Our research group studies surgery through the mouth, without cuts in the skin. We need a flexible endoscopic surgical robot for our own experiments on phantoms and in animals. A cart at the table steers a flexible tube into the stomach. Two instruments work from the tube's tip in view of its camera. The surgeon sits at a separate desk with a screen and two hand controls, which should stay where they are let go.

The instruments must approach the tissue from apart, as two hands do. Staff set the machine up at the table and lean on it. Everything that enters the body must come off without tools, can be flushed, and is electrically insulated from the drives. No single failure may drop the raised part of the machine. If the mains fail, we must be able to withdraw under control.

| Need | Target or limit |
|---|---|
| Machines a year | 5 |
| Tube entering the mouth | at most 20 mm across, at least 750 mm long |
| Turn of the tip | at least 160° |
| Powered insertion | at least 150 mm |
| Instruments where they leave the tip | at least 25 mm apart |
| Payload | 230 g each instrument, 300 g at the tube's tip |
| Tube's height at the machine | 800 to 1,150 mm, 25° up and down |
| Reach past the cart's front | at least 850 mm |
| Cart's floor area | at most 700 x 1,100 mm |
| Doorways | 900 x 2,000 mm |
| Total mass | at most 500 kg |
| Cart in any pose | stands on 5°, and a 150 N push at 1.5 m |
| Someone leaning on either end of the tube's drive, in use | 250 N |
| Desk's front edge, arm rest | 400 N, 150 N |
| Electrical supply | 230 V, 800 W |
| Working time after mains failure | at least 10 minutes |

## Design

## A long arm on a narrow base

The reach and the floor area pull against each other. I put a column on the cart, a lifting carriage with a fixed nose, one swinging boom of 700 mm and a drop tube. The boom's pivot lies 630 mm ahead of the column, so the drop tube reaches 1,330 mm, or 988 mm past the cart's front.

With boom and drive unit both pointing out sideways and the slide forward, boom, drop tube and drive unit shift the mass centre by about 31 kg·m / 386 kg = 80 mm. The castors' tipping line is about 148 mm out. That leaves 386 x 9.81 x 0.068 = 257 N·m. A push of 150 N at 1.5 m takes 225 N·m. A person leaning on the unit's nose takes 250 N x 1.14 m = 285 N·m, which leaves nothing. So the cart also gets two electric feet, 240 mm to each side and inside the skirt. Until both are down, the unit's drives stay off. They also stay down until the boom points ahead again: a proximity switch in the nose lets them rise only when it finds a recess in the boom's underside, within 10° of ahead.

## Main choices

| Question | Chosen | Alternative, and why it loses |
|---|---|---|
| Stability | 167 kg of steel plates low in the base | Wider wheelbase: without the plates the castors must stand at least 100 mm further out each side, and then sweep some 790 mm |
| Upright swivels | Set by hand, spring-applied brakes | Motors: these axes carry no weight moment, and are set once per session |
| Tube roll | Only the tube's own five motors, for bends and guides, roll with it | Rolling the instrument drives too: side by side they are 114 mm wide, and would sweep a far larger circle than the 88 mm tower |
| Instrument spread | Two guides that swing out 25° | Parallel channels: their axes lie only 7.2 mm apart |

## Lifting without a drop

About 76 kg hangs on the lift; with a 250 N lean that is 1,000 N. The servo gives 0.64 N·m x 2 x 2π x 0.9 / 5 mm = 1,450 N through a 2:1 belt and a 20 x 5 ball screw. A broken belt would leave the motor's brake useless, so a second brake of 3 N·m is keyed to the screw itself, which needs 1,000 N x 5 mm / 2π = 0.8 N·m.

The tilt does carry a moment, so it is never released by hand. With the slide forward and the nose down, the lean acts at 585 mm: 146 N·m, plus an estimated 36 N·m of imbalance. The actuator's brake holds 240 N·m, and its motor gives 60 N·m against the imbalance alone.

## Fitting everything into 17 mm

Two 3.4 mm instruments run in 3.7 mm liners. These, the camera's lead, a gas and water line and the guides' ropes fill a 10.8 mm bore. Eight steering ropes run in the links' 2 mm wall, and a sleeve brings the outside to 17 mm. Sixteen rolling joints form two sections. Each has four pitch and four yaw joints of 22.5°, so 90° each way.

Shut, the guides complete the head's cylinder. Open, they put the instruments 2 x (3.6 + 27.5 sin 25°) = 30 mm apart. Drawn back 31 mm, the jaws lie inside the head.

## What the ropes must pull

- **Tube:** 300 g at 142 mm from the first joint gives 0.42 N·m. On a 6.35 mm arm that is 66 N. A 1.15 N·m motor on a 12 mm drum gives 181 N.
- **Instrument:** 230 g at 27.8 mm over a 1.11 mm arm needs 56 N. A 0.35 N·m motor on a 6 mm drum gives 109 N. The pitch ropes' shorter arm of 0.89 mm needs 70 N, and its 5 mm groove gives 130 N. The 0.4 mm tungsten rope breaks at 300 N; its bending life is still to be tested.

The way to the stomach bends the sheaths through 260°. At a friction coefficient of 0.1 that multiplies the pull by 1.6, at 0.15 by 2. An instrument's sheaths also bend 101° in the channel entry, 180° in the tube's tip when it turns fully back in one plane, and 25° at the guide, 566° in all. At 0.1 that makes 2.7, and the instrument has only 1.8 in hand, so its sheaths are lined with PTFE; at 0.05 the factor is 1.6.

The instrument's pitch ropes have unequal arms of 1.39 and 0.89 mm. Their drum has grooves of 8 and 5 mm to match, so that one rope pays out as fast as the other winds in.

## Parting the clean side from the motors

Each instrument, and the tube, ends in a cassette that holds drums and ropes, and on an instrument the jaws' lead screw, but no motor. Two thumb screws free it. Sprung acetal dogs drive the drums through PPSU discs, with 8.5 mm of air to the motor pack's metal. Each dog's tenon lies 1 mm off its axis, so it engages at one angle only and the drum's position is known.

## The surgeon's hands

The masters have no motors, since the brief asks for no force feedback. A counterweight balances the pitching links, and a felt washer holds what is left. At 60° of pitch and 25° of wrist, the grip and its knuckle put 23 N·mm x sin 60° x sin 25° = 8 N·mm on the wrist. A felt washer that fits there holds only about 3.5, so two nylon-tipped screws press on the wrist's shaft from opposite sides: 2 x 10 N x 0.2 x 3 mm = 12 N·mm. The grip is alike on both sides of its roll axis, so there the small felt washer is enough. The slide moves 138 mm for 70 mm of instrument feed, about 2:1. Steel bars in the desk's rear legs balance its overhanging front.

## Making five a year

| Pieces | Material | Process, and what it asks |
|---|---|---|
| Nose, boom | A356 | Sand cast round one core each; 1° draft, 8 to 9 mm walls, milled seats |
| Column | 6063-T6 | Extruded, then rail seats milled over its full length |
| Skirt, hood, rear cover | ABS | Thermoformed, openings routed; 2 to 2.5° draft |
| Ballast, chassis | S235 | Laser-cut and drilled |
| Small covers, grips, channel entry | PA12 | Powder printed, no tooling |
| Plates, brackets, master links | mostly 6061-T6 | Laser-cut or milled |
| Cassettes, their lids and input discs | PPSU | Turned and milled |
| Drums, head, guides | Stainless 316 | Turned and milled |
| Tube and instrument links, jaws | Stainless 420 | Turned or milled, then hardened for the rolling faces and pins |

The column's own profile is the hardest process to justify at this volume; one run has to serve several years. The boom is stiff rather than highly stressed: about 580 N·m on its trough section gives some 10 MPa.

Ball screws, rails, crossed roller rings, gear motors with absolute encoders, slip rings, castors and the insertion tube are bought.

## Cables, assembly and service

A 7 mm harness and a 5 mm brake line pass side by side through the swivels' 16 mm bores. Slip rings feed the rolling packs.

The base is built first, then the column, ballast and electronics, covers, lift, carriage, boom, drop tube and drive unit. Tube and instruments are strung on their cassettes at the bench and go on by hand before use. For service, the hood and collar slide up past the column's rails.

## Check against the brief

| Target | Verdict |
|---|---|
| Five a year | Met: only the castings, extrusion and formed covers need tooling |
| Tube | Met: 17 mm, about 840 mm beyond its boot |
| Tip turn | Met: 180° over two sections |
| Insertion | Met: 190 mm |
| Instrument spacing | Met: 30 mm |
| Payloads | To be tested; friction decides. At full forward feed, a 230 g side load puts 215 N·mm on a guide. Its opening rope gets 92 N at the drum from the motor's full 1.15 N·m, and friction of 1.6 leaves 57 N x 3.3 mm = 190, so the guide would lift off its stop. The controller therefore keeps a full load, judged by the bending motors' current, 39 mm short of full feed, where it puts 127 N·mm on the guide. With the tip turned right back the sheaths bend 440°, which at 0.1 leaves 92 N / 2.15 x 3.3 mm = 141; 0.8 N·m at the motor would leave only 98 |
| Height and angle | Met: 590 to 1,405 mm when level, ±30°. Both together set the lift's travel of 815 mm: at 25° with the slide forward, the tube leaves its drive as low as 800 mm nose up, and as high as 1,150 mm nose down. A travel of 600 mm would miss these by 100 and 115 mm |
| Reach | Met: 988 mm |
| Floor area, doorways | Met: 610 x 934 mm with the rear plug; 1,977 mm high with the lift down and boom straight ahead |
| Mass | Met on estimate: about 434 kg, over my 375 kg budget |
| 5° slope, 150 N push | To be tested; estimates are just over 150 N and, with the lift up and the mass centre about 675 mm high, atan(68 / 675) = 5.7° |
| 250 N lean | To be tested; about 360 N estimated on the feet |
| Desk edge | Met on estimate: about the front feet's edges, 400 N x 199 mm = 80 N·m tips it, and about 111 N·m holds it down |
| Arm rest | Met: 150 N at mid-span makes about 25 MPa in its 5 mm plate, which yields at about 240 |
| Supply | Met on estimate: the lift's drive is set to 14 A at most. While lift and tilt run together that makes 23.3 A x 24 V = 559 W, which leaves 241 W for losses, the tilt's second brake and the carriage's catch. With the motor's full 22 A it would be 31.3 A x 24 V = 751 W, and with conversion losses more than 800 W at the socket |
| Mains failure | To be tested; 15 minutes at 10 A takes 2.5 of the battery's 7 Ah |
| Tool-free removal, flushing, insulation | Removal met by thumb screws and clips; flushing and insulation to be tested |
| No drop after one failure | A broken belt or a failed lift brake is covered by the other brake, whose trigger is to be tested. Missed for the lift's one screw with its bearing, nut and nut holder, and for the tilt's one actuator. The carriage needs a catch on the lift rail that works without the screw, and the tilt's shaft a second brake for 146 + 36 = 182 N·m, whose weight means new sums for ballast and castors |
| Hand controls stay put | To be tested; the wrist's drag is 12 N·mm against 8, the balanced roll has about 3.5 N·mm against the pull of its leads, and slide and yaw rely on their own friction |

Trade-offs I accept:

- The second bend's ropes pass through the first bend, so the controller must correct for it.
- A master reaches its full yaw only with its slide forward, because the balance tail otherwise meets the arm rest.

Open points, not yet in the model that follows:

- Holding up its release: the carriage's catch and the tilt's second brake.
- Two fully loaded instruments together exceed the tube's 300 g. Their 460 g at about 166 mm needs 118 N, which friction of 1.6 makes 189 N at the drum, against 181. Your group must say whether both lift fully at once; if so, the bends need stronger motors.
- The worst castor carries an estimated 187 kg against 200 rolling, without that catch and brake. Its load must be weighed, and a stronger castor fitted if they take it past 200.

design.py (build123d, millimetres) builds the pieces and their assembly, and ends with product, the parts list, where each made piece names the folder of its shop programs. Part 1 of 6:

FILE: design.py
"""Flexible endoscopic surgical robot: column cart, drive unit, overtube with two instruments, and two masters on their desk."""

import functools
from contextlib import contextmanager
from math import acos, asin, atan2, cos, degrees, hypot, pi, radians, sin, sqrt, tan

from build123d import *


# Cart base; the column's axis is the origin
CHASSIS_Z, CHASSIS_TOP = 155, 170
CASTORS = [(-160, -195), (160, -195), (-190, 305), (190, 305)]
CASTOR_HOLES = [(x, y) for x in (-35, 35) for y in (-25, 25)]
WHEEL_D, TRAIL = 125, 30
# Stabiliser feet, drawn raised inside the skirt. They go down beside the column when the castors lock, and in any pose the cart then bears 360 N on the drive unit's nose
STABILISERS, STABILISER_HOLES = [(-240, -10), (240, -10)], [(x, y) for x in (-19, 19) for y in (-33, 33)]
STABILISER_D, STABILISER_HALF, STABILISER_RAISED, STABILISER_STROKE = 46, 72, 68, 73
COVER_WALL, COVER_DRAFT, SKIRT_DRAFT = 2.5, 2.5, 2  # the draft is for the forming tools
SKIRT_Z, DECK_Z, WALL_Y, BACK_Y, SKIRT_LAND, SEAM = 65, 232.5, 410, 550, 304.2, 0.5
SKIRT_PLAN = [(-215, -342, 70), (215, -342, 70), (305, -40, 300), (305, 432), (-305, 432), (-305, -40, 300)]
SKIRT_SIDE = [(-400, 0), (460, 0), (460, 301), (391, DECK_Z, 60), (-400, DECK_Z)]
ARCH_Y, ARCH_Z = (-275, -118), 178
HOOD_PLAN = [(-184, -288, 30), (184, -288, 30), (262, -35, 300), (262, 432), (-262, 432), (-262, -35, 300)]
HOOD_SLOPE, HOOD_AT_COLUMN, HOOD_TOP = 10.5, 514, 560
REAR_FRONT = [(-305, SKIRT_Z, 24), (305, SKIRT_Z, 24), (305, 588, 28), (100, 588, 22), (100, 855, 28), (-100, 855, 28), (-100, 588, 22), (-305, 588, 28)]
COLLAR_TOP, COLLAR_SCREW_Z = 556, 546
DECK_POSTS = [(s * x, y) for s in (-1, 1) for x, y in ((140, -258), (232, 40), (232, 240))]
# Ballast: in any pose, and with its castors turned the worst way, the cart stands on 5.7 degrees and a push of 150 N at 1.5 m; on its stabilisers, on 10 degrees and 290 N
BALLAST_T, BALLAST_Y, BALLAST_PLATES, TRAY_T = 25, (140, 390), 5, 5
BALLAST_BOLTS = [(x, y) for x in (-182, 182) for y in (156, 374)]
TRAY_Z = CHASSIS_TOP + BALLAST_PLATES * BALLAST_T
TAIL_HALF, TAIL_Y, TAIL_PLATES, TAIL_BOLTS = 155, (416, 542), 9, [(-110, 479), (110, 479)]  # the counterweight behind the rear castors
POST_X, POST_T, POST_SCREWS_Z, POST_FOOT_Y = 180, 15, (320, 530), (440, 520)
HOOD_SCREW_X, HOOD_SCREW_Y, ANGLE, ANGLE_T, HOOD_RAIL_SCREWS = 100, 55, 30, 5, [(-40, 18), (40, 18)]
BACK_T, INLET_AT, FAN_AT, STOP_AT, SOCKET_AT, CASTOR_SWITCH_AT = 5, (-245, 230), (0, 470), (0, 780), (245, 230), (0, 700)  # the back panel
CASTOR_LEADS_AT = (120, 10)
CHASSIS_EARTH, TRAY_EARTH, PANEL_EARTH = (-150, 70, CHASSIS_TOP), (-135, 376), (-245, 310)
# name: what it is sold as, place, size, grams
SUPPLY = {
    "Transformer": ("medical isolation transformer 230 V 1000 VA, cased", (-130, 265, TRAY_Z + TRAY_T), (120, 170, 150), 9000),
    "Power supply": ("medical power supply 230 V to 24 V 33 A 800 W", (-35, 265, TRAY_Z + TRAY_T), (50, 200, 115), 1500),
    "Safety relay": ("two-channel safety relay with contactor 24 V 40 A", (15, 265, TRAY_Z + TRAY_T), (40, 100, 110), 450),
    "Lift drive": ("servo drive 24 V 12 A, 24 A peak, CAN, brake output", (60, 265, TRAY_Z + TRAY_T), (40, 130, 110), 480),
    "Controller": ("real-time controller 24 V 30 W, two CAN ports with switched terminators", (112, 265, TRAY_Z + TRAY_T), (45, 170, 150), 1100),
    "Video processor": ("endoscope video processor 24 V 15 W, with isolated camera input and 3.3 V camera supply", (162, 265, TRAY_Z + TRAY_T), (35, 170, 150), 700),
    "Terminal box": ("terminal box with main and branch fuses, brake contactor and reversing relay 24 V 40 A", (165, 50, CHASSIS_TOP), (50, 100, 90), 320),
    "Battery": ("DC uninterruptible supply 24 V 40 A, with 7 Ah sealed lead battery, charger and fuse", (0, -175, CHASSIS_TOP), (200, 90, 130), 6000),
}

# Column and lift
COLUMN_W, COLUMN_D, COLUMN_R, COLUMN_TOP, CAP_TOP = 164, 200, 20, 1915, 1977
COLUMN_PORTS = [(x, y) for x in (-64, 64) for y in (-80, 82)]
FLANK_X, LIFT_RANGE, LIFT_BLOCKS_Z = 78, (-660, 155), (1366, 1700)
RAIL_X, RAIL_SEAT_Y, BLOCK_SHIM = 77, (-10, 11), 1  # each rail lies in a milled seat, against its front shoulder
# rail width, height, hole pitch, screw; block height, gap under it, width, length, hole pitches along and across, thread, its depth
RAIL_20 = dict(w=20, h=17.5, pitch=60, screw=5, top=30, gap=4.6, wide=44, long=78, along=36, across=32, m=5, deep=6)
RAIL_15 = dict(w=15, h=12.5, pitch=60, screw=4, top=24, gap=4.5, wide=34, long=58, along=26, across=26, m=4, deep=6)
RAIL_12 = dict(w=12, h=8, pitch=25, screw=3, top=13, gap=3, wide=27, long=35, along=15, across=20, m=3, deep=3.5)
RAIL_9 = dict(w=9, h=6.5, pitch=20, screw=3, top=10, gap=2, wide=20, long=39, along=16, across=15, m=3, deep=3)
LIFT_RAIL = (LIFT_BLOCKS_Z[0] + LIFT_RANGE[0] - RAIL_20["long"] / 2, LIFT_BLOCKS_Z[1] + LIFT_RANGE[1] + RAIL_20["long"] / 2)
LOW_STOP_L, TOP_STOP_L, LOW_STOP_HOLES = 100, 20, (-25, -75)
HEAD_T, SCREW_Y, LIFT_LEAD, NUT_Z, HOLDER_H = 22, -45, 5, 1635, 40
BELT_PITCH, PULLEY_TEETH, BELT_CENTRES, PULLEY_Z = 5, (16, 32), 99.2, 1949  # HTD 5M, 320 long
LIFT_MOTOR_Z, LIFT_MOTOR_HOLES = 1929, [(x, y) for x in (-24.75, 24.75) for y in (-24.75, 24.75)]
CHAIN_D, CHAIN_R = 16, 55  # the cable chain rolls across the column's front cell, behind the screw, at 7.9 times the harness's diameter
LOOP_HOLES = [(-CHAIN_R, 56), (-CHAIN_R, 0)]  # the harness passes over the column's web here
COLUMN_ENTRIES = [(x, COLUMN_D / 2, 400) for x in (-28, 28)]  # for the cables
SLOT_W, TONGUE_T, BELT_TAKE_UP = 10, 8, 1.5  # no finger passes the column's slot
SCREW_BRAKE_D, SCREW_BRAKE_H, SCREW_BRAKE_PCD, SCREW_KEY_Z = 70, 32, 60, (-32, -12)  # under the head plate
CHAIN_END, DUCT_H, DUCT_R, DUCT_WALL, DUCT_LEAD = (CHAIN_R, 0), 28, 24, 0.8, 7  # the duct that leads on from the chain through the slot

# Carriage, boom and drop tube
CARRIAGE_Z, CARRIAGE_HALF, SIDE_T, CARRIAGE_Y = (1322, 1750), 128, 20, (-217, 66)
YOKE_Y, YOKE_SCREWS_Z, YOKE_CABLE_Z = (-120, -108), (1350, 1535, 1722), 1694
NOSE_REAR, NOSE_HALF, NOSE_UNDER, NOSE_KNEE, NOSE_WALL = -122, 76, 1615, -420, 9
NOSE_SCREWS = [(y, z) for y in (-148, -186) for z in (1368, 1535, 1708)]
SWIVEL_Y, BOOM_Z, BOOM_L, BOOM_R, BOOM_H, LID_T, BOOM_ANGLE = -630, 1756, 700, 92, 120, 4, 33
BOOM_WALL, CAST_DRAFT = 8, 1
SWITCH_R, SWITCH_ARC, SWITCH_RECESS = 66, 10, (16, 4)  # the swivel switch in the nose, and the recess over it when the boom points ahead: half its angle, width and depth
LID_SCREWS = [(x, y) for x in (90, 350, 610) for y in (-80, 80)]
SEAT, FLANGE_D, FLANGE_H, LUG_R, LUG_D = 12, 76, 20, 41.5, 12  # swivel cartridge: floor under the bearing, shaft flange and its stop lug
RING_IN, RING_OUT, KEY_Z, SHAFT_TOP = 65, 105, (29, 61), 66  # crossed roller bearing 55 x 120 x 15, the brake's key
PILOT_D, HOST_PCD, SHAFT_SHOULDER = 32, 42, 10  # where the shaft is bolted to the link that carries it
BRAKE_D, BRAKE_H, BRAKE_PCD, BRAKE_Z, ACTUATOR_H, WRIST_CAP_H = 114, 45, 80, 27, 75, 42
BOOM_SWING, DROP_SWING, TILT_SWING, TILT = 135, 90, 30, 10
DROP_TOP = BOOM_Z + SEAT - FLANGE_H
OUTER_W, OUTER_R, OUTER_WALL, INNER_W, INNER_R, INNER_WALL = 128, 40, 5, 100, 30, 6
OUTER_Z, STEP_Z, INNER_TOP, TILT_Z, TILT_X, WRIST_R = (1409, 1722), 1322, 1380, 1010, 78, 68
WRIST_CAP_SCREWS = [(-38, 55), (-38, 32), (20, 58)]

# Drive unit: x along the overtube and z up, from the tilt axis
UNIT_HALF, CHEEK_T, CHEEK_R, CHEEK_X, CHEEK_SCREWS_X = 60, 12, 42, (-80, 156), (-50, 30, 112)
BASE_X, BASE_Z, SLIDE_X, SLIDE_Z, AXIS_Z = (-335, 275), (78, 90), (-88, 350), (114, 126), 240
FEED_RANGE, FEED_BLOCKS_X, FEED_RAIL_Y, FEED_Z, FEED_LEAD, FEED_NUT_X = (-10, 180), (-60, 50), 34, 102, 2, (-24, -8)
FEED_RAIL = (FEED_BLOCKS_X[0] + FEED_RANGE[0] - RAIL_15["long"] / 2, FEED_BLOCKS_X[1] + FEED_RANGE[1] + RAIL_15["long"] / 2)
FINGER_GAP, FEED_BRACKET_T, FEED_SCREW_Y, NUT_SCREW_Y = 25, 20, 36, 19.5  # the slide stops a finger's room short of the bracket
FEED_BRACKET_X, FEED_STOP_PIN = FEED_RAIL[0] - FINGER_GAP - FEED_BRACKET_T, (FEED_NUT_X[0] + FEED_RANGE[0] - 3, -11)
MOTOR_COVER, REAR_COVER, DRIVER_COVER, ROLL_COVER = (-231, FEED_BRACKET_X, 46, 120), (-335, -238, 56, 122), (-55, 9, 52, 215), (237, 301, 19, 205)  # x from, x to, half width, top
SHELL = 2.5
SHROUD_SCREWS, SERVO_AT, BUTTON_X, BUTTON_Y, BRAKE_LINE_AT = [(-56, -22), (108, -22)], (-264, 0), -315, 35, (-293, 18)
CARRIER_X, CARRIER_SCREW_Y, BOARD_Z, BOARD_GAP, PCB = (-2, 6), 34, 166, 8, 1.6
BOARD_R, BOARD_HOLE = 2, 3.2
DRIVE_BOARD, DRIVE_BOARD_HOLES = (92, 72), [(x, y) for x in (-41.5, 41.5) for y in (-31.5, 31.5)]
HARNESS_AT, HARNESS_GUIDE_D, MOTOR_PLUGS, DRIVE_INLET = (-45, 11), 11, [(12.4 * (k - 2.5), -32) for k in range(6)], (12, 27)
LEAD_SLOT, LEAD_SLOT_TOP = 8, 192  # half width and top of the way out of the driver cover
# The instruments' stroke: at its rear end their jaws lie inside the shut head
STAGE_Y, ARM_FEED, ARM_SCREW_Z, ARM_BRACKET_X, ARM_BRACKET_T = 29, (-31, 39), 160, 152, 8
STAGE_Z, FOOT_T, FOOT_L, STAGE_MID = SLIDE_Z[1] + RAIL_12["top"], 9, 23, 80
ARM_RAIL, ARM_STOP_Y, TOWER_SCREW_Y = (28, 140), 10.5, 24
LOOM_D, LOOM_Y, SADDLE_X, SADDLE_H = 5, 9, (131, 139), 8  # each stage's loom lies under a saddle, and rolls from there in a loop of radius 42
# The channel entry: its rear face, its outlets' face and half spacing, its channels; its valves, and the ports and sleeves that telescope behind them
ENTRY_X, OUTLET_X, OUTLET_Y, ENTRY_D, ENTRY_BORE, VALVE_D, VALVE_L = 175, 248, 5, 9.2, 6.8, 10, 17.5
PORT_D, PORT_BORE, PORT_X, PORT_MOUTH, PORT_CHAMFER, SLEEVE_D, SLEEVE_BORE, SLEEVE_TIP = 7, 5.2, (94, 182), 1.2, 0.4, 5, 3.6, -56
# From a valve's rear face: its side arm for suction, and the ferrule on the liner's end with the groove for its clip
SIDE_ARM_AT, SIDE_ARM_D, SIDE_ARM_L, LINER_END, LINER_GROOVE, LINER_NOSE_D, LINER_FLANGE_D, LINER_FERRULE_BORE = 11.5, 4.5, 22, (14, 22), (18.5, 20.5), 5, 6.2, 4.3
CLIP_HALF, CLIP_Z, CLIP_BARB, LUER_AT, LUER_D, LUER_CLIP_H = 4.3, (-3.6, 13), 0.35, (193, 14), 6, 6  # the liners' clips, and the one for the gas and water line's hub
ENTRY_POST_X, ENTRY_POST_HALF, ENTRY_Z, ENTRY_SCREW_X, ENTRY_PIN_X = (186, 210), 6, 228, 193, 204
POST_HOLE_D, POST_HOLES_Z, CAMERA_SOCKET_AT = 8.5, (146, 201), (256, 165)  # the leads' ways through the post, and the socket in the roll cover's side
# Gear motors: diameter, length, boss, screw spacing, thread, shaft, shaft length
MOTOR_13 = dict(d=13, long=48, boss=6, apart=9.5, m=1.6, shaft=3, out=12)
MOTOR_16 = dict(d=16, long=52, boss=8, apart=13, m=2, shaft=3, out=18)
MOTOR_19 = dict(d=19, long=62, boss=10, apart=15, m=2, shaft=4, out=13.5)
MOTOR_22 = dict(d=22, long=60, boss=10, apart=17, m=3, shaft=4, out=19)
# Motor packs. x: the rear of their gear's teeth; from there z runs away from the motors, forward in the overtube's pack and rearward in the instruments'; x points down.
# Motors stand on a circle, with tie posts between them
ARM_PACK = dict(name="Arm", x=75, way=-1, d=40, teeth=46, pinion=21, face=5, motor=MOTOR_13, count=3, circle=10.5, ties=13.5, tie=55, hollow=7.6, can_hole=7.6, lead_at=12.5, journal=40)
TUBE_PACK = dict(name="Tube", x=313.5, way=1, d=64, teeth=76, pinion=25, face=6, motor=MOTOR_19, count=5, circle=20.5, ties=25, tie=70, hollow=22, can_hole=25, lead_at=22.5, journal=70)
# Upright and gear case: half width at the bearing and under it, thickness, bolt and dowel places; the roll motor, its pinion's hub and set screw
ARM_PACK |= dict(half=28, waist=21, thick=14, bolt=22, dowel=16, roll_motor=MOTOR_16, pinion_hub=9, pinion_set=(2, 3))
TUBE_PACK |= dict(half=44, waist=30, thick=20, bolt=35, dowel=20, roll_motor=MOTOR_22, pinion_hub=11, pinion_set=(3, 4))
# Slip rings behind the cans: ways; bore, rotor, stator and length; the radius of its ear, the standoff that holds that, and its angles; the radius and ends of the loom's outlet
ARM_PACK |= dict(ways=12, slip=(16, 35, 46, 10), ear=26.5, stay=50, stays=(25, -25), outlet=(30, 0.5, 4))
TUBE_PACK |= dict(ways=18, slip=(36, 58, 68, 12), ear=38, stay=65, stays=(0,), outlet=(39, 5, 12))
# Couplings: the motor hub's length and set screw, the dog's flange and nose, the width of its tenon and of the drum's tang; the drums' axle, and its bushes' diameter, flange and flange thickness
ARM_PACK |= dict(motor_hub=5, set=(2, 4), dog=(12, 10), blade=2.5, axle=4, bush=(5.5, 9.5, 0.75))
TUBE_PACK |= dict(motor_hub=6, set=(3, 6), dog=(17, 15), blade=3.5, axle=6, bush=(8, 12, 1))
JOURNAL_PLAY = 0.07  # under the bush's free bore, which closes as the bush is pressed in
# Cassette: its room's height, its windows' width and height, its lid, the circle and angles of its thumb screws and pins, their thread; the room round the horn
ARM_PACK |= dict(room=17.5, window=(12, 11.5), lid=3.5, rim=17, thumbs=(75, 285), pins=(45, 195), thumb=3, middle=13, passage=7.4)
TUBE_PACK |= dict(room=12.7, window=(21, 11.7), lid=4, rim=31, thumbs=(103, 257), pins=(26, 190), thumb=4, middle=32, passage=18)
# The ropes' way: rope, its holes; the drums' hub; the guide's horn radius, throat, spigot, the web that the sheaths seat on (from the horn's mouth), its bore and its holes' angles
ARM_PACK |= dict(rope=0.4, hole=0.5, hub=15, horn=3, throat=3.2, spigot=5, web=(4.5, 6), bore=1.1, seats=(-30, 30, 90, 150))
TUBE_PACK |= dict(rope=0.7, hole=0.9, hub=20, horn=4, throat=14.2, spigot=17, web=(6, 9), bore=10.8, seats=(-9, 9, 63, 81, 135, 153, 207, 225, 261, 279, 297, 315))
MODULE, BACKLASH, RING_W, RING_T, CASE_Z, PINION_Z, LEAD_HOLE, EAR_T = 1, 0.08, 5, 5.5, -12, -7, 8, 3
LUGS, DOG_L, DOG_NOSE, DOG_TRAVEL, DOG_PLAY, DOG_SPRING = (4, 6), 9, 3, 2.5, 0.06, (5.4, 0.5)  # the hub's lugs, wide and long; the spring's diameter and wire
TENON_H, TENON_OFF, TENON_CHAMFER, INPUT_L, TANG_L, CASSETTE_FLOOR, BUSH_L = 2, 1, 0.5, 8.5, 5, 13, 4
DOG_SPRING_L = DOG_TRAVEL + DOG_L - DOG_NOSE
DRUM_GROOVE, DRUM_RIB, DRUM_HUB, END_FLOAT, SEAL_T = (1, 4.5), 0.5, (4.5, 9), 0.1, 1.5  # from the drum's end that lies by the rope guide
for pack in (ARM_PACK, TUBE_PACK):  # the can's back, the bearing's inner face, the socket's face, the cassette's floor and the underside of its lid
    pack["back_z"] = -3 - pack["tie"]
    pack["ring_z"] = pack["face"] + 1.5
    pack["socket_z"] = pack["ring_z"] + pack["motor_hub"] + DOG_TRAVEL + DOG_L
    pack["floor_z"] = pack["socket_z"] + CASSETTE_FLOOR
    pack["lid_z"] = pack["floor_z"] + pack["room"]
    pack["drum_l"] = pack["room"] - 2 * (pack["bush"][2] + END_FLOAT)
    pack["drum_end"] = pack["floor_z"] + (pack["room"] + pack["way"] * pack["drum_l"]) / 2
    pack["mouth"] = round(pack["drum_end"] - pack["way"] * ((sum(DRUM_GROOVE) - DRUM_RIB) / 2 - pack["rope"] - 0.05), 2)
    pack["guide_end"] = pack["mouth"] + pack["way"] * pack["web"][1]
    pack["centres"] = MODULE * (pack["teeth"] + pack["pinion"]) / 2
# Drums: their pack, rope and its holes, their grooves' diameters from the flange on, and for each rope its clamp's angle from the window's middle and its groove
DRUMS = {
    "Arm drum": dict(pack=ARM_PACK, rope=0.4, hole=0.6, grooves=(6,), clamps=((-22, 0), (22, 0))),
    "Pitch drum": dict(pack=ARM_PACK, rope=0.4, hole=0.6, grooves=(5, 8), clamps=((-22, 0), (22, 1))),
    "Tube drum": dict(pack=TUBE_PACK, rope=0.7, hole=0.9, grooves=(12,), clamps=((-22, 0), (22, 0))),
    "Guide drum": dict(pack=TUBE_PACK, rope=0.5, hole=0.6, grooves=(7, 12), clamps=((-33, 0), (-11, 1), (11, 1), (33, 0))),
}
# The jaws' drive: lead screw and its lead; nut, its length and flange; the carriage's slot, half length and arm; the strand's rod, its head and length, and the tube that it runs in
JAW_SCREW_D, JAW_LEAD, JAW_NUT_D, JAW_NUT_L, JAW_NUT_FLANGE, JAW_SLOT, JAW_CARRIAGE_HALF, JAW_CARRIAGE_ARM = 6, 10, 10, 10, 3, 12, 6.2, 4.4
JAW_ROD_D, JAW_ROD_HEAD, JAW_ROD_L, JAW_ROD_SEAT, STRAND_TUBE = 0.8, (1.4, 1.2), 9.3, 2.6, (1.07, 0.85, 7.6)
JAW_STROKE = ARM_PACK["room"] - 2 * ARM_PACK["bush"][2] - JAW_NUT_L  # 0.8 for the jaws, 3.2 for the strand's stretch, and 2 for its length and its play

# Overtube and tip: x along the tube, z toward the camera
TUBE_D, TUBE_BORE, TUBE_START, FERRULE_D, FERRULE_L = 17, 14.6, TUBE_PACK["x"] + TUBE_PACK["guide_end"], 15.4, 8
TUBE_RUN = [42, (80, 90 - TILT), 210, (80, -90), 109, (70, -90), 20]  # straights and (radius, angle): down through the mouth, along the gullet, up into the stomach
TIP_TWIST, TIP_BEND = -30, 90
LINK_D, LINK_BORE, LINK_PITCH, LINK_R, LINK_FLANK, TUBE_JOINTS, JOINT_SWING = 14.8, 10.8, 6, 5, 24, 16, 22.5
WIRE_R, WIRE_SPLIT, SLEEVE_ENDS, SHEATH_SEAT = 6.45, 10, (-5, 4), (1.5, 1.5)  # the coil sheaths are 1.4 across
MIDDLE_RING_L, FERRULE_WINDOW, FERRULE_FLOOR = 10, 2.2, 5  # where the ropes of bend 1 and bend 2 end
BASE_RING_L, END_RING_L, HEAD_L, HEAD_SPIGOT, HEAD_CHAMFER, RIM_LAND = 16, 15, 33, 14.2, 0.6, 0.8
GUIDE_X, GUIDE_Y, GUIDE_Z, GUIDE_H, GUIDE_L, GUIDE_OPEN, WEB, GUIDE_PIN, POCKET_X = 5.5, 3.6, -2, 7, 27.5, 25, 1.8, 1.5, 1
CAMERA_D, CAMERA_Z, CAMERA_SCREWS_X = 3.3, 4.6, (9, 16)
LINER_AT, CAMERA_LEAD_Z, CAMERA_LEAD_D, GAS_LINE_Z, GAS_LINE_D = (2.1, -1.4), 3.4, 1.6, 1.55, 1.6  # where they lie in the tube
SPIGOT_L, GAS_Z, GAS_D, GLAND_D, GLAND_L = 4, 1.95, 1.2, 1.3, 1.5  # the head's passage for gas and lens water, and its ropes' glands
CHANNEL_D, LINER_D, THROAT_D, THROAT_SHIFT, THROAT_X = 3.7, 4.2, 4.4, 1.4, 4.5  # the guide's throat lets the liner bend at a radius of 20
GUIDE_ROPE, GUIDE_ROPE_Z, GUIDE_ANCHORS, GUIDE_EXITS = DRUMS["Guide drum"]["rope"], 0.85, (3.4, -1.85), (1.4, -2)  # opening and shutting rope, outward from the pivot
GUIDE_ARM, JAW_STRAND = 3.3, 0.5  # the mean arm of the guides' opening ropes, and the jaws' strand
TUBE_STRETCH, GUIDE_STRETCH, ARM_STRETCH = 1.5, 2.3, 2.5  # what rope and sheath give under their working pull; their drums turn so much further
ARM_D, ARM_BORE, ARM_PITCH, ARM_R, ARM_FLANK, ARM_JOINTS, ARM_BEND = 3.4, 0.6, 2.3, 1.5, 14, 8, 60
ARM_WIRE_R, CREST, ANCHOR_L = 1.14, -0.25, 4  # the pitch faces' crest lies off the axis; yaw ropes and jaw strand run on it
CLEVIS_FLOOR, JAW_X, JAW_L, JAW_W, JAW_OPEN, JAW_MOST, JAW_TAIL, JAW_PIN = 1.8, 6.2, 6.5, 1.6, 18, 30, (-2, -0.55), 0.8
ROPE_END_D, ROPE_END_L, ROPE_END_WINDOW = 0.9, 1.6, (2, 1.1)  # the swaged ends of the yaw and pitch ropes, and the pitch ropes' windows

# Console; a master has x away from the surgeon and y across, from its slide's line
DESK_X, DESK_Y, DESK_Z, DESK_T = (2850, 3450), (-630, 90), 705, 25
LEGS, LEG_HOLES = [(x, y) for x in (2896, 3222) for y in (-585, 45)], [(x, y) for x in (-32, 32) for y in (-32, 32)]
LEG_D, LEG_BORE, LEG_WEIGHT = 56, 53, (52, 640)  # with a steel bar in each rear leg, the desk bears 560 N on its front edge
MASTERS_AT, MONITOR_AT = [(3380, -430), (3380, -110)], (2965, -290)
DESK_STOP_AT, PEDAL_AT, MONITOR_HOLES, DESK_STOP_HOLES = (3010, 30), (3020, -300), [(0, -50), (0, 50)], [(-20, 0), (20, 0)]
BOX_L, BOX_Y, BOX_H, BOX_SIDE, BOX_FLOOR, DECK_T = 260, (-59, 91), 38, 10, 5, 2
BOX_SCREWS_X, RIB_H, RIBS_X, DESK_SCREWS = (42, 54, 243, 255), 12, (60, 237), [(48, 16), (251, 16)]
MASTER_RAIL_X = (RIBS_X[0] + 0.5, RIBS_X[1] - 0.5)  # clear of the ribs, which stop its block
BRIDGE_L, BRIDGE_H, BRIDGE_SCREWS_X, BAR_L, BAR_SCREWS_Y = 50, 45, (10, 41), 18, (-41, 73)
INPUT_BOARD, INPUT_BOARD_AT, INPUT_BOARD_HOLES = (108, 40), (138, 56), [(x, y) for x in (-50, 50) for y in (-16, 16)]
SENSOR_PLUGS, PEDAL_PLUG, BUS_PLUGS = [(11 * (k - 2.5), -16.2) for k in range(6)], (38.5, -16.2), [(50.2, -5.5), (50.2, 5.5)]
YAW_X, SLIDER_Z, HUB_D, HUB_Z, PITCH_Z, PITCH_Y, WRIST_X = 114, (15, 24), 43, (25, 46), 131, 79, 154
PIVOT_STOP_R, LINK_T, DISC_R, CAGE_AT, CAGE_PITCH, CAGE_R, CAGE_L = 14.5, 10, 28, 130, 45, 24.5, 25
WEIGHT_X, WEIGHT_Z, WEIGHT_SCREWS_Z, KNUCKLE_NOSE, KNUCKLE_R, ENCODER_D, ENCODER_Z = -85, (-26, 17), (-6, 8), 37, 13, 16, 20
DECK_REBATE, LEG_HOLE, LEG_TIES_Y, WRIST_STOP_R = (190, 5), (6, 24, 12), (38, 55), 9.5
YAW_RANGE, PITCH_RANGE, WRIST_RANGE, ROLL_RANGE = (-60, 60), (-60, 20), (-25, 25), (-150, 150)
LEVER_AT, LEVER_OPEN, LEVER_STOP_X, SPRING_X, SPRING_L, SPRING_D, SPRING_WIRE = (48, 4), 20, 54, 34, 26, 3.8, 0.4

# Metric threads: pitch, clearance hole, cap head's diameter
METRIC = {1.6: (0.35, 1.8, 3), 2: (0.4, 2.4, 3.8), 2.5: (0.45, 2.9, 4.5), 3: (0.5, 3.4, 5.5), 4: (0.7, 4.5, 7), 5: (0.8, 5.5, 8.5), 6: (1, 6.6, 10), 8: (1.25, 9, 13), 10: (1.5, 11, 16), 12: (1.75, 13.5, 18)}
LEAD_IN, BOND = 0.3, 0.02  # a seat's chamfer; the play in which an outer ring is set with retaining compound
COUNTERBORE = {1.6: 3.4, 2: 4.3, 2.5: 5, 3: 6.5, 4: 8, 5: 9.5, 6: 11, 8: 15, 10: 18}
ALU, STAINLESS, HARDENED, STEEL, NYLON, INSULATOR = "aluminium 6061-T6", "stainless steel 316", "stainless steel 420", "mild steel S235", "PA12", "PPSU"
WHITE, GREY, BLACK, TEAL, TAUPE, SILVER = "#f4f4f2 paint", "#c4c4c2 paint", "#2b2b2d paint", "#0d7480 paint", "#85766a paint", "anodised aluminium"
MASTER_GREY, MASTER_BROWN, MASTER_BLUE = "#9a9694 paint", "#7d685c paint", "#a0a4b8 paint"

# ---------------------------------------------------------------- sketches and features
X, Y, Z = Vector(1, 0, 0), Vector(0, 1, 0), Vector(0, 0, 1)
ADD, CUT, KEEP = Mode.ADD, Mode.SUBTRACT, Mode.INTERSECT
ALONG_X = Rot(0, 90, 0)  # lays a turned piece's z along x; its own x then points down
PIECES, MAKERS, FEATURES, _making = {}, {}, {}, []


def register(name, entry):
    """Lists a piece, and keeps the holes, seats and threads that its function makes. drilled=False gives it without holes and seats."""
    def keep(function):
        @functools.cache
        def maker(drilled=True):
            _making.append({"holes": [], "seats": [], "threads": [], "drilled": drilled})
            shape, FEATURES[name] = function(), _making.pop()
            return shape
        maker.piece = name
        PIECES[name], MAKERS[name] = entry, maker
        return maker
    return keep


def made(name, material, finish, **more):
    return register(name, {"folder": name.lower().replace(" ", "_"), "material": material, "finish": finish, **more})


def bought(name, sold_as, material=None, finish=None, grams=None, **more):
    return register(name, {key: value for key, value in {"bought": sold_as, "material": material, "finish": finish, "grams": grams, **more}.items() if value})


def polar(r, angle):
    return r * cos(radians(angle)), r * sin(radians(angle))


def circle_of(d, count, first=0):
    return [polar(d / 2, first + 360 * k / count) for k in range(count)]


def outline(corners):
    """A face from corners (u, v) or (u, v, radius)."""
    if sum(a[0] * b[1] - a[1] * b[0] for a, b in zip(corners, [*corners[1:], corners[0]])) < 0:
        corners = corners[::-1]
    spans = []
    for k, corner in enumerate(corners):
        here = Vector(*corner[:2])
        back, on = ((Vector(*corners[i % len(corners)][:2]) - here).normalized() for i in (k - 1, k + 1))
        r, half = corner[2] if len(corner) > 2 else 0, radians(back.get_angle(on)) / 2
        spans.append((here + back * r / tan(half), here + (back + on).normalized() * (r / sin(half) - r), here + on * r / tan(half)) if r else (here,))
    edges = []
    for span, following in zip(spans, [*spans[1:], spans[0]]):
        if len(span) == 3:
            edges.append(Edge.make_three_point_arc(*span))
        if (following[0] - span[-1]).length > 1e-6:
            edges.append(Edge.make_line(span[-1], following[0]))
    return Face(Wire(edges))


def inset(corners, by):
    """The corners of an anticlockwise outline, moved inward."""
    moved = []
    for k, corner in enumerate(corners):
        here = Vector(*corner[:2])
        a, b = (here - Vector(*corners[k - 1][:2])).normalized(), (Vector(*corners[(k + 1) % len(corners)][:2]) - here).normalized()
        to = here + Z.cross(a + b) * by / (1 + a.dot(b))
        moved.append((to.X, to.Y, *(r - by * (1 if a.cross(b).Z > 0 else -1) for r in corner[2:])))
    return moved


def rect(u0, u1, v0, v1, r=0):
    return outline([(u0, v0, r), (u1, v0, r), (u1, v1, r), (u0, v1, r)])


def square(w, r=0, h=None):
    return rect(-w / 2, w / 2, -(h or w) / 2, (h or w) / 2, r)


def disc(d, u=0, v=0):
    return Face(Wire.make_circle(d / 2, Plane((u, v, 0))))


def hexagon(flats):
    return outline(circle_of(flats / cos(pi / 6), 6))


def sector(r0, r1, first, last):
    arcs = [Edge.make_three_point_arc(*(polar(r, a) for a in (first, (first + last) / 2, last))) for r in (r0, r1)]
    return Face(Wire([arcs[1], Edge.make_line(arcs[1] @ 1, arcs[0] @ 1), arcs[0].reversed(), Edge.make_line(arcs[0] @ 0, arcs[1] @ 0)]))


def blend(a, b, r):
    """Two faces as one, with a radius where their outlines cross."""
    face, own = (a + b).face(), [Vector(v) for v in a.vertices() + b.vertices()]
    return face.fillet_2d(r, [v for v in face.vertices() if min((Vector(v) - w).length for w in own) > 1e-6])


def pad(axis, face, start, end, mode=ADD, taper=0):
    """Extrudes a sketch along an axis. Its u and v are y, z along x; x, z along y; x, y along z."""
    plane = {"x": Plane.YZ.offset(start), "y": Plane.XZ.offset(-start), "z": Plane.XY.offset(start)}[axis]
    way = {"x": X, "y": Y, "z": Z}[axis] * (1 if end > start else -1)
    extrude([f if f.normal_at().dot(way) > 0 else -f for f in (plane * face).faces()], amount=abs(end - start), dir=way, taper=taper, mode=mode)


def block(x, y, z, mode=ADD, r=0):
    pad("z", rect(*sorted(x), *sorted(y), r), *z, mode)


def rod(d, at, way, length, mode=ADD):
    add(Solid.make_cylinder(d / 2, length, Plane(Vector(at), z_dir=way)), mode=mode)


def turned(corners, mode=ADD):
    """Revolves corners (r, z) or (r, z, radius) about z."""
    revolve(Plane.XZ * outline(corners), Axis.Z, mode=mode)


def stop_groove(plane, r, angles, pin, depth):
    """The arc that a stop pin runs in; its round ends are the joint's stops."""
    w = pin + 0.4
    first, last = angles[0] + degrees(0.2 / r), angles[1] - degrees(0.2 / r)
    groove = sector(r - w / 2, r + w / 2, first, last) + disc(w, *polar(r, first)) + disc(w, *polar(r, last))
    extrude(plane * groove, amount=depth, dir=plane.z_dir, mode=CUT)


def drill(points, way, d, depth, through=True, sink=None, cone=None, ream=False, tap=None, thread=None, pitch=0):
    """Holes from the points along way. sink: counterbore (d, depth); cone: countersink diameter; tap: thread size, and thread its length."""
    way, cutters = Vector(way).normalized(), []
    for point in map(Vector, points):
        _making[-1]["holes"].append(dict(at=point, along=way, d=d, depth=depth, through=through, sink=sink, cone=cone, ream=ream, tap=tap, thread=thread, pitch=pitch))
        steps = [(tap / 2, 0), (tap / 2, thread)] if tap else [(sink[0] / 2, 0), (sink[0] / 2, sink[1]), (d / 2, sink[1])] if sink else [(cone / 2, 0), (d / 2, (cone - d) / 2)] if cone else [(d / 2, 0)]
        steps += [] if tap and through else [(d / 2, thread), (d / 2, depth)] if tap else [(d / 2, depth)]
        cutters.append(Plane(point, z_dir=way) * Solid.revolve(Plane.XZ * outline([(0, 0), *steps, (0, depth)]), 360, Axis.Z))
        if tap:
            _making[-1]["threads"].append({"male": False, "d": tap, "pitch": pitch or METRIC[tap][0], "from": tuple(point), "to": tuple(point + way * thread)})
    if _making[-1]["drilled"]:
        add(cutters, mode=CUT)


def seat_shape(d, at, way, depth):
    section = outline([(0, 0), (d / 2 + LEAD_IN, 0), (d / 2, LEAD_IN), (d / 2, depth), (0, depth)])
    return Plane(Vector(at), z_dir=way) * Solid.revolve(Plane.XZ * section, 360, Axis.Z)


def seat(d, at, way, depth):
    """A fine bore with a lead-in."""
    _making[-1]["seats"].append(dict(at=Vector(at), along=Vector(way), d=d, depth=depth))
    if _making[-1]["drilled"]:
        add(seat_shape(d, at, way, depth), mode=CUT)


def tap(points, way, m, thread, through=False, fine=None):
    pitch = fine or METRIC[m][0]
    drill(points, way, round(m - pitch, 2), thread + (0 if through else 3 * pitch), through, tap=m, thread=thread, pitch=pitch)


def clear(points, way, m, depth, sink=0, flush=False):
    """Clearance holes: plain, counterbored so deep, or countersunk."""
    drill(points, way, METRIC[m][1], depth, sink=(COUNTERBORE[m], sink) if sink else None, cone=2.24 * m if flush else None)


def threaded(d, pitch, z0, z1, male=True):
    _making[-1]["threads"].append({"male": male, "d": d, "pitch": pitch, "from": (0, 0, z0), "to": (0, 0, z1)})


def on_x(x, points):
    return [(x, *p) for p in points]


def on_y(y, points):
    return [(u, y, v) for u, v in points]


def on_z(z, points):
    return [(*p, z) for p in points]


def both(u, v):
    """A point and its mirror image across the first coordinate's axis."""
    return [(u, -v), (u, v)]


def gear_outline(teeth):
    """Involute spur gear, 20 degrees, with a tooth on +x."""
    pitch, edges = MODULE * teeth / 2, []
    base, tip, root = pitch * cos(radians(20)), pitch + MODULE, pitch - 1.25 * MODULE
    involute = lambda r: sqrt(max((r / base) ** 2 - 1, 0)) - acos(min(base / r, 1))
    half = lambda r: degrees((pi * MODULE / 2 - BACKLASH) / (2 * pitch) + involute(pitch) - involute(r))
    low = max(base, root)
    for k in range(teeth):
        at = lambda r, side, k=k: polar(r, 360 * k / teeth + side * half(r))
        up, down = ([at(r, side) for r in (low, (low + tip) / 2, tip)] for side in (-1, 1))
        edges += [Edge.make_three_point_arc(*up), Edge.make_line(up[2], down[2]), Edge.make_three_point_arc(*down[::-1]), Edge.make_line(at(root, 1), at(root, -1, k + 1))]
        edges += [Edge.make_line(at(root, -1), up[0]), Edge.make_line(down[0], at(root, 1))] if low > root else []
    return Face(Wire(edges))


def rail_holes(rail, span):
    count = int((span[1] - span[0] - 12) // rail["pitch"]) + 1
    return [sum(span) / 2 + rail["pitch"] * (k - (count - 1) / 2) for k in range(count)]


def block_holes(rail, u=0, v=0):
    return [(u + a * rail["along"] / 2, v + b * rail["across"] / 2) for a in (-1, 1) for b in (-1, 1)]


def flats_of(width, z):
    """Where screws enter the four flats of a square tube, and which way."""
    return [(Vector(*polar(width / 2, a), z), -Vector(*polar(1, a))) for a in (0, 90, 180, 270)]


def swivel_bore(plane, middle, swing):
    """The hole in a swivel's floor, with the arc in which the shaft's lug runs between its stops."""
    rod(2 * LUG_R - 1, plane.origin, plane.z_dir, SEAT, CUT)
    stop_groove(plane, LUG_R, (middle - swing, middle + swing), LUG_D, SEAT)


OUTER_BOLTS, INNER_BOLTS, HOST_BOLTS, BRAKE_BOLTS = circle_of(RING_OUT, 8, 22.5), circle_of(RING_IN, 8, 22.5), circle_of(HOST_PCD, 8), circle_of(BRAKE_PCD, 4, 45)
SCREW_BRAKE_BOLTS, DUCT_SCREWS = circle_of(SCREW_BRAKE_PCD, 3, 90), [(25, -52), (25, -36)]
LIFT_NUT_HOLES = [polar(23.5, a) for a in (0, 45, 135, 180, 225, 315)]  # DIN 69051 flange
HOOD_PLANE = Pos(0, 0, HOOD_AT_COLUMN) * Rot(HOOD_SLOPE, 0, 0)
HOOD_RAILS = [HOOD_PLANE * Rot(0, 0, a) * Pos(COLUMN_W / 2, 0, -COVER_WALL) * Rot(180, 0, 0) for a in (0, 180)]
TONGUE_SCREWS = [(x, NUT_Z + z) for x in (-15, 15) for z in (8, HOLDER_H - 8)]

# ---------------------------------------------------------------- cart base
def castor_bolts():
    return [(x + u, y + v) for x, y in CASTORS for u, v in CASTOR_HOLES]


def unit_ears(name):
    _, (x, y, _), (_, long, _), _ = SUPPLY[name]
    return [(x, y - long / 2 - 7), (x, y + long / 2 + 7)]


@made("Chassis", STEEL, BLACK)
def make_chassis():  # cooling air rises round its edge, passes the electronics and leaves by the fan
    t = CHASSIS_TOP - CHASSIS_Z
    side = [(185, -305, 50), (275, -30, 60), (275, 395, 20), (POST_X + 12, 395, 8), (POST_X + 12, BACK_Y - 8, 8)]
    with BuildPart() as part:
        pad("z", outline(side + [(-x, y, r) for x, y, r in side[::-1]]) - [disc(STABILISER_D + 1, *at) for at in STABILISERS], CHASSIS_Z, CHASSIS_TOP)
        tap(on_z(CHASSIS_Z, castor_bolts()), Z, 8, t, True)
        tap([(x + u, y + v, CHASSIS_Z) for x, y in STABILISERS for u, v in STABILISER_HOLES], Z, 6, t, True)
        clear(on_z(CHASSIS_Z, COLUMN_PORTS), Z, 12, t)
        clear([(s * POST_X, y, CHASSIS_Z) for s in (-1, 1) for y in POST_FOOT_Y], Z, 8, t)
        tap(on_z(CHASSIS_TOP, BALLAST_BOLTS), -Z, 10, t, True)
        tap(on_z(CHASSIS_TOP, TAIL_BOLTS), -Z, 12, t, True)
        tap(on_z(CHASSIS_TOP, DECK_POSTS), -Z, 5, t, True)
        tap([*on_z(CHASSIS_TOP, unit_ears("Terminal box") + unit_ears("Battery")), CHASSIS_EARTH], -Z, 4, 8)
        drill([(*CASTOR_LEADS_AT, CHASSIS_TOP)], -Z, 14, t)
    return part.part


@made("Ballast plate", STEEL, BLACK)
def make_ballast_plate():
    with BuildPart() as part:
        block((-200, 200), BALLAST_Y, (0, BALLAST_T), r=12)
        clear(on_z(BALLAST_T, BALLAST_BOLTS), -Z, 10, BALLAST_T)
    return part.part


@made("Tail weight", STEEL, BLACK)
def make_tail_weight():  # balances the boom at full reach
    with BuildPart() as part:
        block((-TAIL_HALF, TAIL_HALF), TAIL_Y, (0, BALLAST_T), r=8)
        clear(on_z(BALLAST_T, TAIL_BOLTS), -Z, 12, BALLAST_T)
    return part.part


@made("Electronics tray", ALU, "aluminium")
def make_electronics_tray():
    with BuildPart() as part:
        block((-200, 200), BALLAST_Y, (0, TRAY_T), r=12)
        clear(on_z(TRAY_T, BALLAST_BOLTS), -Z, 10, TRAY_T)
        tap(on_z(TRAY_T, [p for name, (_, at, _, _) in SUPPLY.items() if at[2] > TRAY_Z for p in unit_ears(name)]), -Z, 4, TRAY_T, True)
        tap([(*TRAY_EARTH, TRAY_T)], -Z, 4, TRAY_T, True)
    return part.part


@made("Rear post", ALU, "aluminium")
def make_rear_post():
    front, back = WALL_Y + COVER_WALL, BACK_Y - BACK_T
    with BuildPart() as part:
        pad("x", rect(front, back, CHASSIS_TOP, HOOD_TOP) - rect(front + 30, back - 30, CHASSIS_TOP + 45, HOOD_TOP - 30, 20), -POST_T / 2, POST_T / 2)
        tap([(0, y, CHASSIS_TOP) for y in POST_FOOT_Y], Z, 8, 18)
        tap([(0, front, z) for z in POST_SCREWS_Z], Y, 5, 12)
        tap([(0, back, z) for z in POST_SCREWS_Z], -Y, 5, 12)
    return part.part


POST_SCREWS = [(s * POST_X, z) for s in (-1, 1) for z in POST_SCREWS_Z]
FAN_SCREWS = [(FAN_AT[0] + u, FAN_AT[1] + v) for u in (-35.75, 35.75) for v in (-35.75, 35.75)]  # 80 mm fan
INLET_SCREWS = [(INLET_AT[0] + u, INLET_AT[1]) for u in (-20, 20)]  # IEC C14 inlet


@made("Back panel", "aluminium 5052-H32", BLACK)
def make_back_panel():
    x, z = FAN_AT
    cuts = [rect(INLET_AT[0] - 14.2, INLET_AT[0] + 14.2, INLET_AT[1] - 24.2, INLET_AT[1] + 24.2, 2), *(disc(22.4, *at) for at in (STOP_AT, SOCKET_AT, CASTOR_SWITCH_AT))]
    cuts += [rect(x - w, x + w, z + v - 2.5, z + v + 2.5, 2) for v, w in zip(range(-30, 31, 10), (20, 29, 34, 36, 34, 29, 20))]
    with BuildPart() as part:
        pad("y", outline(inset(REAR_FRONT, COVER_WALL + 0.8)) - cuts, BACK_Y - BACK_T, BACK_Y)
        clear(on_y(BACK_Y, POST_SCREWS), -Y, 5, BACK_T)
        tap(on_y(BACK_Y, [*FAN_SCREWS, PANEL_EARTH]), -Y, 4, BACK_T, True)
        tap(on_y(BACK_Y, INLET_SCREWS), -Y, 3, BACK_T, True)
    return part.part


def crowned(plan, side, bottom, edge, draft, wall):
    """A cover's solid, less wall all round: the plan drawn up with draft, cut to the side view, and its top edge rounded."""
    with BuildPart() as part:
        pad("z", outline(inset(plan, wall)), bottom, max(corner[1] for corner in side) + 1, taper=draft)
        pad("x", outline(inset(side, wall)), -400, 400, KEEP)
        tops = [e for f in part.faces() if f.normal_at().Z > 0.3 for e in f.edges()]
        flanks = [e for f in part.faces() if abs(f.normal_at().Z) < 0.2 and f.normal_at().Y < 0.9 for e in f.edges()]
        fillet([e for e in tops if e in flanks], edge - wall)
    return part.part


def skirt_form(wall):
    return crowned(SKIRT_PLAN, SKIRT_SIDE, SKIRT_Z, 20, SKIRT_DRAFT, wall)


def hood_form(wall):
    rise = tan(radians(HOOD_SLOPE))
    side = [(-400, 0), (460, 0), (460, HOOD_TOP), ((HOOD_TOP - HOOD_AT_COLUMN) / rise, HOOD_TOP, 400), (-400, HOOD_AT_COLUMN - 400 * rise)]
    return crowned(HOOD_PLAN, side, DECK_Z, 22, COVER_DRAFT, wall)


def rear_form(wall):
    with BuildPart() as part:
        pad("y", outline(inset(REAR_FRONT, wall)), BACK_Y, WALL_Y + wall, taper=COVER_DRAFT)
        fillet(part.faces().sort_by(Axis.Y)[0].edges(), 18 - wall)
    return part.part


DECK_OPENING = [(-115, -240, 20), (115, -240, 20), (212, -20, 20), (212, 352, 10), (264, 352, 7), (264, 440), (-264, 440), (-264, 352, 7), (-212, 352, 10), (-212, -20, 20)]
ARCH = [(ARCH_Y[0], 40), (ARCH_Y[1], 40), (ARCH_Y[1], ARCH_Z, 25), (ARCH_Y[0], ARCH_Z, 25)]
# Notched, so that hood and collar slide up past the rails when the electronics are serviced
OPENING_SIDE = [(COLUMN_W / 2 + 2, -COLUMN_D / 2 - 2, COLUMN_R), (COLUMN_W / 2 + 2, -15, 3), (FLANK_X + 25, -15, 8.5)]
COLUMN_OPENING = [(s * x, s * t * y, r) for s in (1, -1) for t in (1, -1) for x, y, r in OPENING_SIDE[::t]]
REAR_OPENING = [(-198, 150, 7), (198, 150, 7), (198, 178, 7), (160, 178, 7), (160, 510, 20), (-160, 510, 20), (-160, 178, 7), (-198, 178, 7)]
HOOD_SCREWS = [(HOOD_PLANE * Pos(s * HOOD_SCREW_X, t * HOOD_SCREW_Y)).position for s in (-1, 1) for t in (-1, 1)]
HOOD_DOWN = -Plane(HOOD_PLANE).z_dir


@made("Skirt", "ABS", "#303032 plastic")
def make_skirt():
    with BuildPart() as part:
        add(skirt_form(0))
        add(skirt_form(COVER_WALL), mode=CUT)
        block((-SKIRT_LAND, SKIRT_LAND), (-400, WALL_Y - SEAM), (0, 400), KEEP)  # flat lands to lie on while the arches are routed
        pad("z", outline(DECK_OPENING), 200, 400, CUT)
        pad("x", outline(ARCH), -400, 400, CUT)
        drill(on_z(DECK_Z, DECK_POSTS), -Z, 6, COVER_WALL)
    return part.part

@made("Hood", "ABS", "#f6f6f4 plastic")
def make_hood():
    with BuildPart() as part:
        add(hood_form(0))
        add(hood_form(COVER_WALL), mode=CUT)
        block((-400, 400), (-400, WALL_Y - SEAM), (DECK_Z + SEAM, 600), KEEP)
        pad("z", outline(COLUMN_OPENING), 400, 600, CUT)
        drill(HOOD_SCREWS, HOOD_DOWN, 6, COVER_WALL)
    return part.part


@made("Rear cover", "ABS", "#303032 plastic")
def make_rear_cover():
    with BuildPart() as part:
        add(rear_form(0))
        add(rear_form(COVER_WALL), mode=CUT)
        pad("y", outline(REAR_OPENING), WALL_Y, WALL_Y + 10, CUT)
        drill(on_y(WALL_Y, POST_SCREWS), Y, 6, COVER_WALL)
    return part.part


@made("Hood rail", "aluminium 6063-T6", "aluminium")
def make_hood_rail():
    with BuildPart() as part:
        pad("y", outline([(0, 0), (0, ANGLE), (ANGLE_T, ANGLE), (ANGLE_T, ANGLE_T), (ANGLE, ANGLE_T), (ANGLE, 0)]), -72, 72)
        tap(on_z(0, both(HOOD_SCREW_X - COLUMN_W / 2, HOOD_SCREW_Y)), Z, 5, ANGLE_T, True)
        clear(on_x(ANGLE_T, HOOD_RAIL_SCREWS), -X, 5, ANGLE_T)
    return part.part


def collar_form(wall):
    with BuildPart() as part:
        loft([Pos(0, 0, 476) * outline(inset([(-146, -198, 16), (146, -198, 16), (146, 140, 16), (-146, 140, 16)], wall)),
              Pos(0, 0, COLLAR_TOP - wall) * outline(inset([(-122, -156, 16), (122, -156, 16), (122, 130, 16), (-122, 130, 16)], wall))], ruled=True)
        fillet(part.faces().sort_by(Axis.Z)[-1].edges(), 7 - wall)
    return part.part


@made("Column collar", NYLON, BLACK)
def make_column_collar():
    with BuildPart() as part:
        add(collar_form(0))
        add(collar_form(3), mode=CUT)
        for x in (-40, 40):  # screwed to the column from behind
            rod(13, (x, COLUMN_D / 2, COLLAR_SCREW_Z + 1), Y, 28)
            rod(4.5, (x, COLUMN_D / 2, COLLAR_SCREW_Z), Y, 40, CUT)
            rod(8, (x, COLUMN_D / 2 + 6, COLLAR_SCREW_Z), Y, 40, CUT)
        pad("z", square(COLUMN_W + 1, COLUMN_R, COLUMN_D + 1), COLLAR_TOP - 2.4, 600, CUT)
        pad("z", rect(-COLUMN_W / 2 - 0.5, COLUMN_W / 2 + 0.5, -COLUMN_D / 2 - 0.5, COLUMN_D / 2, COLUMN_R), 500, COLLAR_TOP - 2.4, CUT)
        pad("z", square(2 * FLANK_X + 43, 1, 23), 500, 600, CUT)  # passes the rails and stops
        split(bisect_by=Plane(HOOD_PLANE))
    return part.part


# ---------------------------------------------------------------- column and lift
def column_outline():
    w, d = COLUMN_W / 2, COLUMN_D / 2
    side = [(26, 4 - d, 4.5), (32, -d, 3), (w, -d, COLUMN_R), (w, -25, 3), (FLANK_X, -19, 4.5), (FLANK_X, 19, 4.5), (w, 25, 3), (w, d, COLUMN_R)]
    return side + [(-x, y, r) for x, y, r in side[::-1]]


def column_section():
    """Two cells: the screw runs in the front one, the motor hangs in the rear one."""
    front = [(50, -90, 3), (50, -66, 8), (76, -66, 3), (76, -26, 3), (67, -18, 3), (67, 12, 3)]
    rear = [(70, 18, 3), (76, 26, 3), (76, 68, 3), (50, 68, 8), (50, 94, 3)]
    return outline(column_outline()) - [outline(side + [(-c[0], *c[1:]) for c in side[::-1]]) for side in (front, rear)]


LOW_STOP_SCREWS_Z = [LIFT_RAIL[0] + z for z in LOW_STOP_HOLES]


@made("Column", "aluminium 6063-T6", BLACK)
def make_column():
    with BuildPart() as part:
        pad("z", column_section(), CHASSIS_TOP, COLUMN_TOP)
        pad("y", rect(-SLOT_W / 2, SLOT_W / 2, NUT_Z + LIFT_RANGE[0] - SLOT_W, COLUMN_TOP + SLOT_W, SLOT_W / 2), -COLUMN_D / 2, -89, CUT)
        tap(on_z(CHASSIS_TOP, COLUMN_PORTS), Z, 12, 30)
        tap(on_z(COLUMN_TOP, COLUMN_PORTS), -Z, 10, 24)
        for s in (-1, 1):
            block((s * RAIL_X, s * COLUMN_W / 2), RAIL_SEAT_Y, (CHASSIS_TOP, COLUMN_TOP), CUT)
            tap([(s * RAIL_X, 0, z) for z in rail_holes(RAIL_20, LIFT_RAIL)], -s * X, 5, 10, True)
            tap([(s * RAIL_X, 0, z) for z in (*LOW_STOP_SCREWS_Z, LIFT_RAIL[1] + TOP_STOP_L / 2)], -s * X, 6, 10, True)
        for rail in HOOD_RAILS:
            tap([(rail * Pos(p)).position for p in on_x(0, HOOD_RAIL_SCREWS)], -Plane(rail).x_dir, 5, 6, True)
        tap([(x, COLUMN_D / 2, COLLAR_SCREW_Z) for x in (-40, 40)], -Y, 4, 6, True)
        drill(COLUMN_ENTRIES, -Y, 24, 6)
    return part.part


def stop_bar(length, holes):
    with BuildPart() as part:
        block((0, 20), (-10, 10), (-length, 0))
        clear([(20, 0, z) for z in holes], -X, 6, 20, flush=True)
    return part.part


@made("Lower stop", ALU, SILVER)
def make_lower_stop():
    return stop_bar(LOW_STOP_L, LOW_STOP_HOLES)


@made("Upper stop", ALU, BLACK)
def make_upper_stop():
    return stop_bar(TOP_STOP_L, [-TOP_STOP_L / 2])


HEAD_TOP, LIFT_MOTOR_Y = COLUMN_TOP + HEAD_T, SCREW_Y + BELT_CENTRES
CAP_SCREWS, KEEPER_SCREWS = [(-60, -45), (60, -45), (60, 40)], [(-21.5, SCREW_Y), (21.5, SCREW_Y)]


@made("Head plate", ALU, BLACK)
def make_head_plate():  # the motor slides in its slots to tension the belt
    slot = lambda d, x, y: Pos(x, LIFT_MOTOR_Y + y) * square(d, d / 2, d + 2 * BELT_TAKE_UP)
    with BuildPart() as part:
        pad("z", outline(column_outline()), COLUMN_TOP, HEAD_TOP)
        rod(29, (0, SCREW_Y, HEAD_TOP), -Z, HEAD_T, CUT)
        seat(35 + BOND, (0, SCREW_Y, HEAD_TOP), -Z, 16)  # bearing 3202
        block((-33, 33), (LIFT_MOTOR_Y - 34, LIFT_MOTOR_Y + 34), (COLUMN_TOP, LIFT_MOTOR_Z), CUT, 7)
        for face in (slot(50.2, 0, 0), *(slot(5.5, *p) for p in LIFT_MOTOR_HOLES)):  # pilot and screws of a 60 mm servo flange
            pad("z", face, LIFT_MOTOR_Z, HEAD_TOP, CUT)
        clear(on_z(HEAD_TOP, COLUMN_PORTS), -Z, 10, HEAD_T)
        tap(on_z(HEAD_TOP, CAP_SCREWS + KEEPER_SCREWS), -Z, 4, 10)
        drill(on_z(HEAD_TOP, LOOP_HOLES), -Z, 18, HEAD_T)
        tap([(x, SCREW_Y + y, COLUMN_TOP) for x, y in SCREW_BRAKE_BOLTS], Z, 4, 10)
    return part.part


@made("Column cap", NYLON, BLACK)
def make_column_cap():
    with BuildPart() as part:
        pad("z", square(COLUMN_W, COLUMN_R, COLUMN_D), HEAD_TOP, CAP_TOP)
        fillet(part.faces().sort_by(Axis.Z)[-1].edges(), 10)
        pad("z", outline([(-34, -102), (34, -102), (24, -80, 6), (-24, -80, 6)]), HEAD_TOP, CAP_TOP, CUT)
        room = [(-37, -96, 2), (-26, -77, 9), (26, -77, 9), (37, -96, 2), (FLANK_X - 2, -96, 16), (FLANK_X - 2, 96, 16), (2 - FLANK_X, 96, 16), (2 - FLANK_X, -96, 16)]
        pad("z", outline(room), HEAD_TOP, CAP_TOP - 4, CUT)
        block((-46, 46), (-62, 66), (CAP_TOP - 2, CAP_TOP), CUT, 20)
        for point in on_z(HEAD_TOP, CAP_SCREWS):
            rod(13, point, Z, CAP_TOP - HEAD_TOP - 2)
            rod(4.5, point, Z, 50, CUT)
            rod(8, Vector(point) + Z * 32, Z, 20, CUT)
    return part.part


@made("Nut holder", ALU, "aluminium")
def make_nut_holder():  # its tongue reaches the yoke through the column's slot
    head = YOKE_Y[1] + TONGUE_T
    side = [(22, YOKE_Y[1]), (22, head), (TONGUE_T / 2, head, 6.5), (TONGUE_T / 2, SCREW_Y - 30, 6.5), (31, SCREW_Y - 30, 10), (31, SCREW_Y + 27, 10)]
    with BuildPart() as part:
        pad("z", outline(side + [(-c[0], *c[1:]) for c in side[::-1]]) - disc(36.5, 0, SCREW_Y), NUT_Z, NUT_Z + HOLDER_H)
        tap([(x, SCREW_Y + y, NUT_Z) for x, y in LIFT_NUT_HOLES], Z, 6, 14)
        tap(on_y(YOKE_Y[1], TONGUE_SCREWS), Y, 6, TONGUE_T, True)
        tap(on_z(NUT_Z + HOLDER_H, DUCT_SCREWS), -Z, 4, 9)
    return part.part


DUCT_Z, DUCT_BEND = NUT_Z + HOLDER_H, (DUCT_R, -90)


@made("Cable duct", NYLON, "#303032 plastic")
def make_cable_duct():  # rides on the nut holder, takes the chain's end and lines the cables' way through the slot
    (x, y), (u, v) = CHAIN_END, DUCT_BEND
    channel = lambda half: Pos(u, v) * sector(DUCT_R - half, DUCT_R + half, 90, 180) + rect(-half, half, YOKE_Y[1] + 0.5, v) + rect(u, u + DUCT_LEAD, v + DUCT_R - half, v + DUCT_R + half)
    half, rim = SLOT_W / 2 - 0.5, CHAIN_D / 2 + 2.5
    arm = [(u - 6, v + DUCT_R - half), (44, v + DUCT_R - half, 2), (x + rim, -50, 5), (x + rim, y + rim, 8), (x - rim, y + rim, 8), (x - rim, -22, 5), (u - 6, -30, 3)]
    with BuildPart() as part:
        pad("z", outline(arm) - disc(CHAIN_D + 1, x, y), DUCT_Z, DUCT_Z + 4)
        pad("z", channel(half), DUCT_Z, DUCT_Z + DUCT_H)
        pad("z", channel(half - DUCT_WALL), DUCT_Z + 10, DUCT_Z + DUCT_H, CUT)
        for point in on_z(DUCT_Z, DUCT_SCREWS):
            rod(4.5, point, Z, 4, CUT)
    return part.part


# ---------------------------------------------------------------- carriage
SIDE_X = CARRIAGE_HALF - SIDE_T
LIFT_BLOCK_SCREWS = [(y, z) for at in LIFT_BLOCKS_Z for z, y in block_holes(RAIL_20, at)]
YOKE_SCREWS = [(sum(YOKE_Y) / 2, z) for z in YOKE_SCREWS_Z]
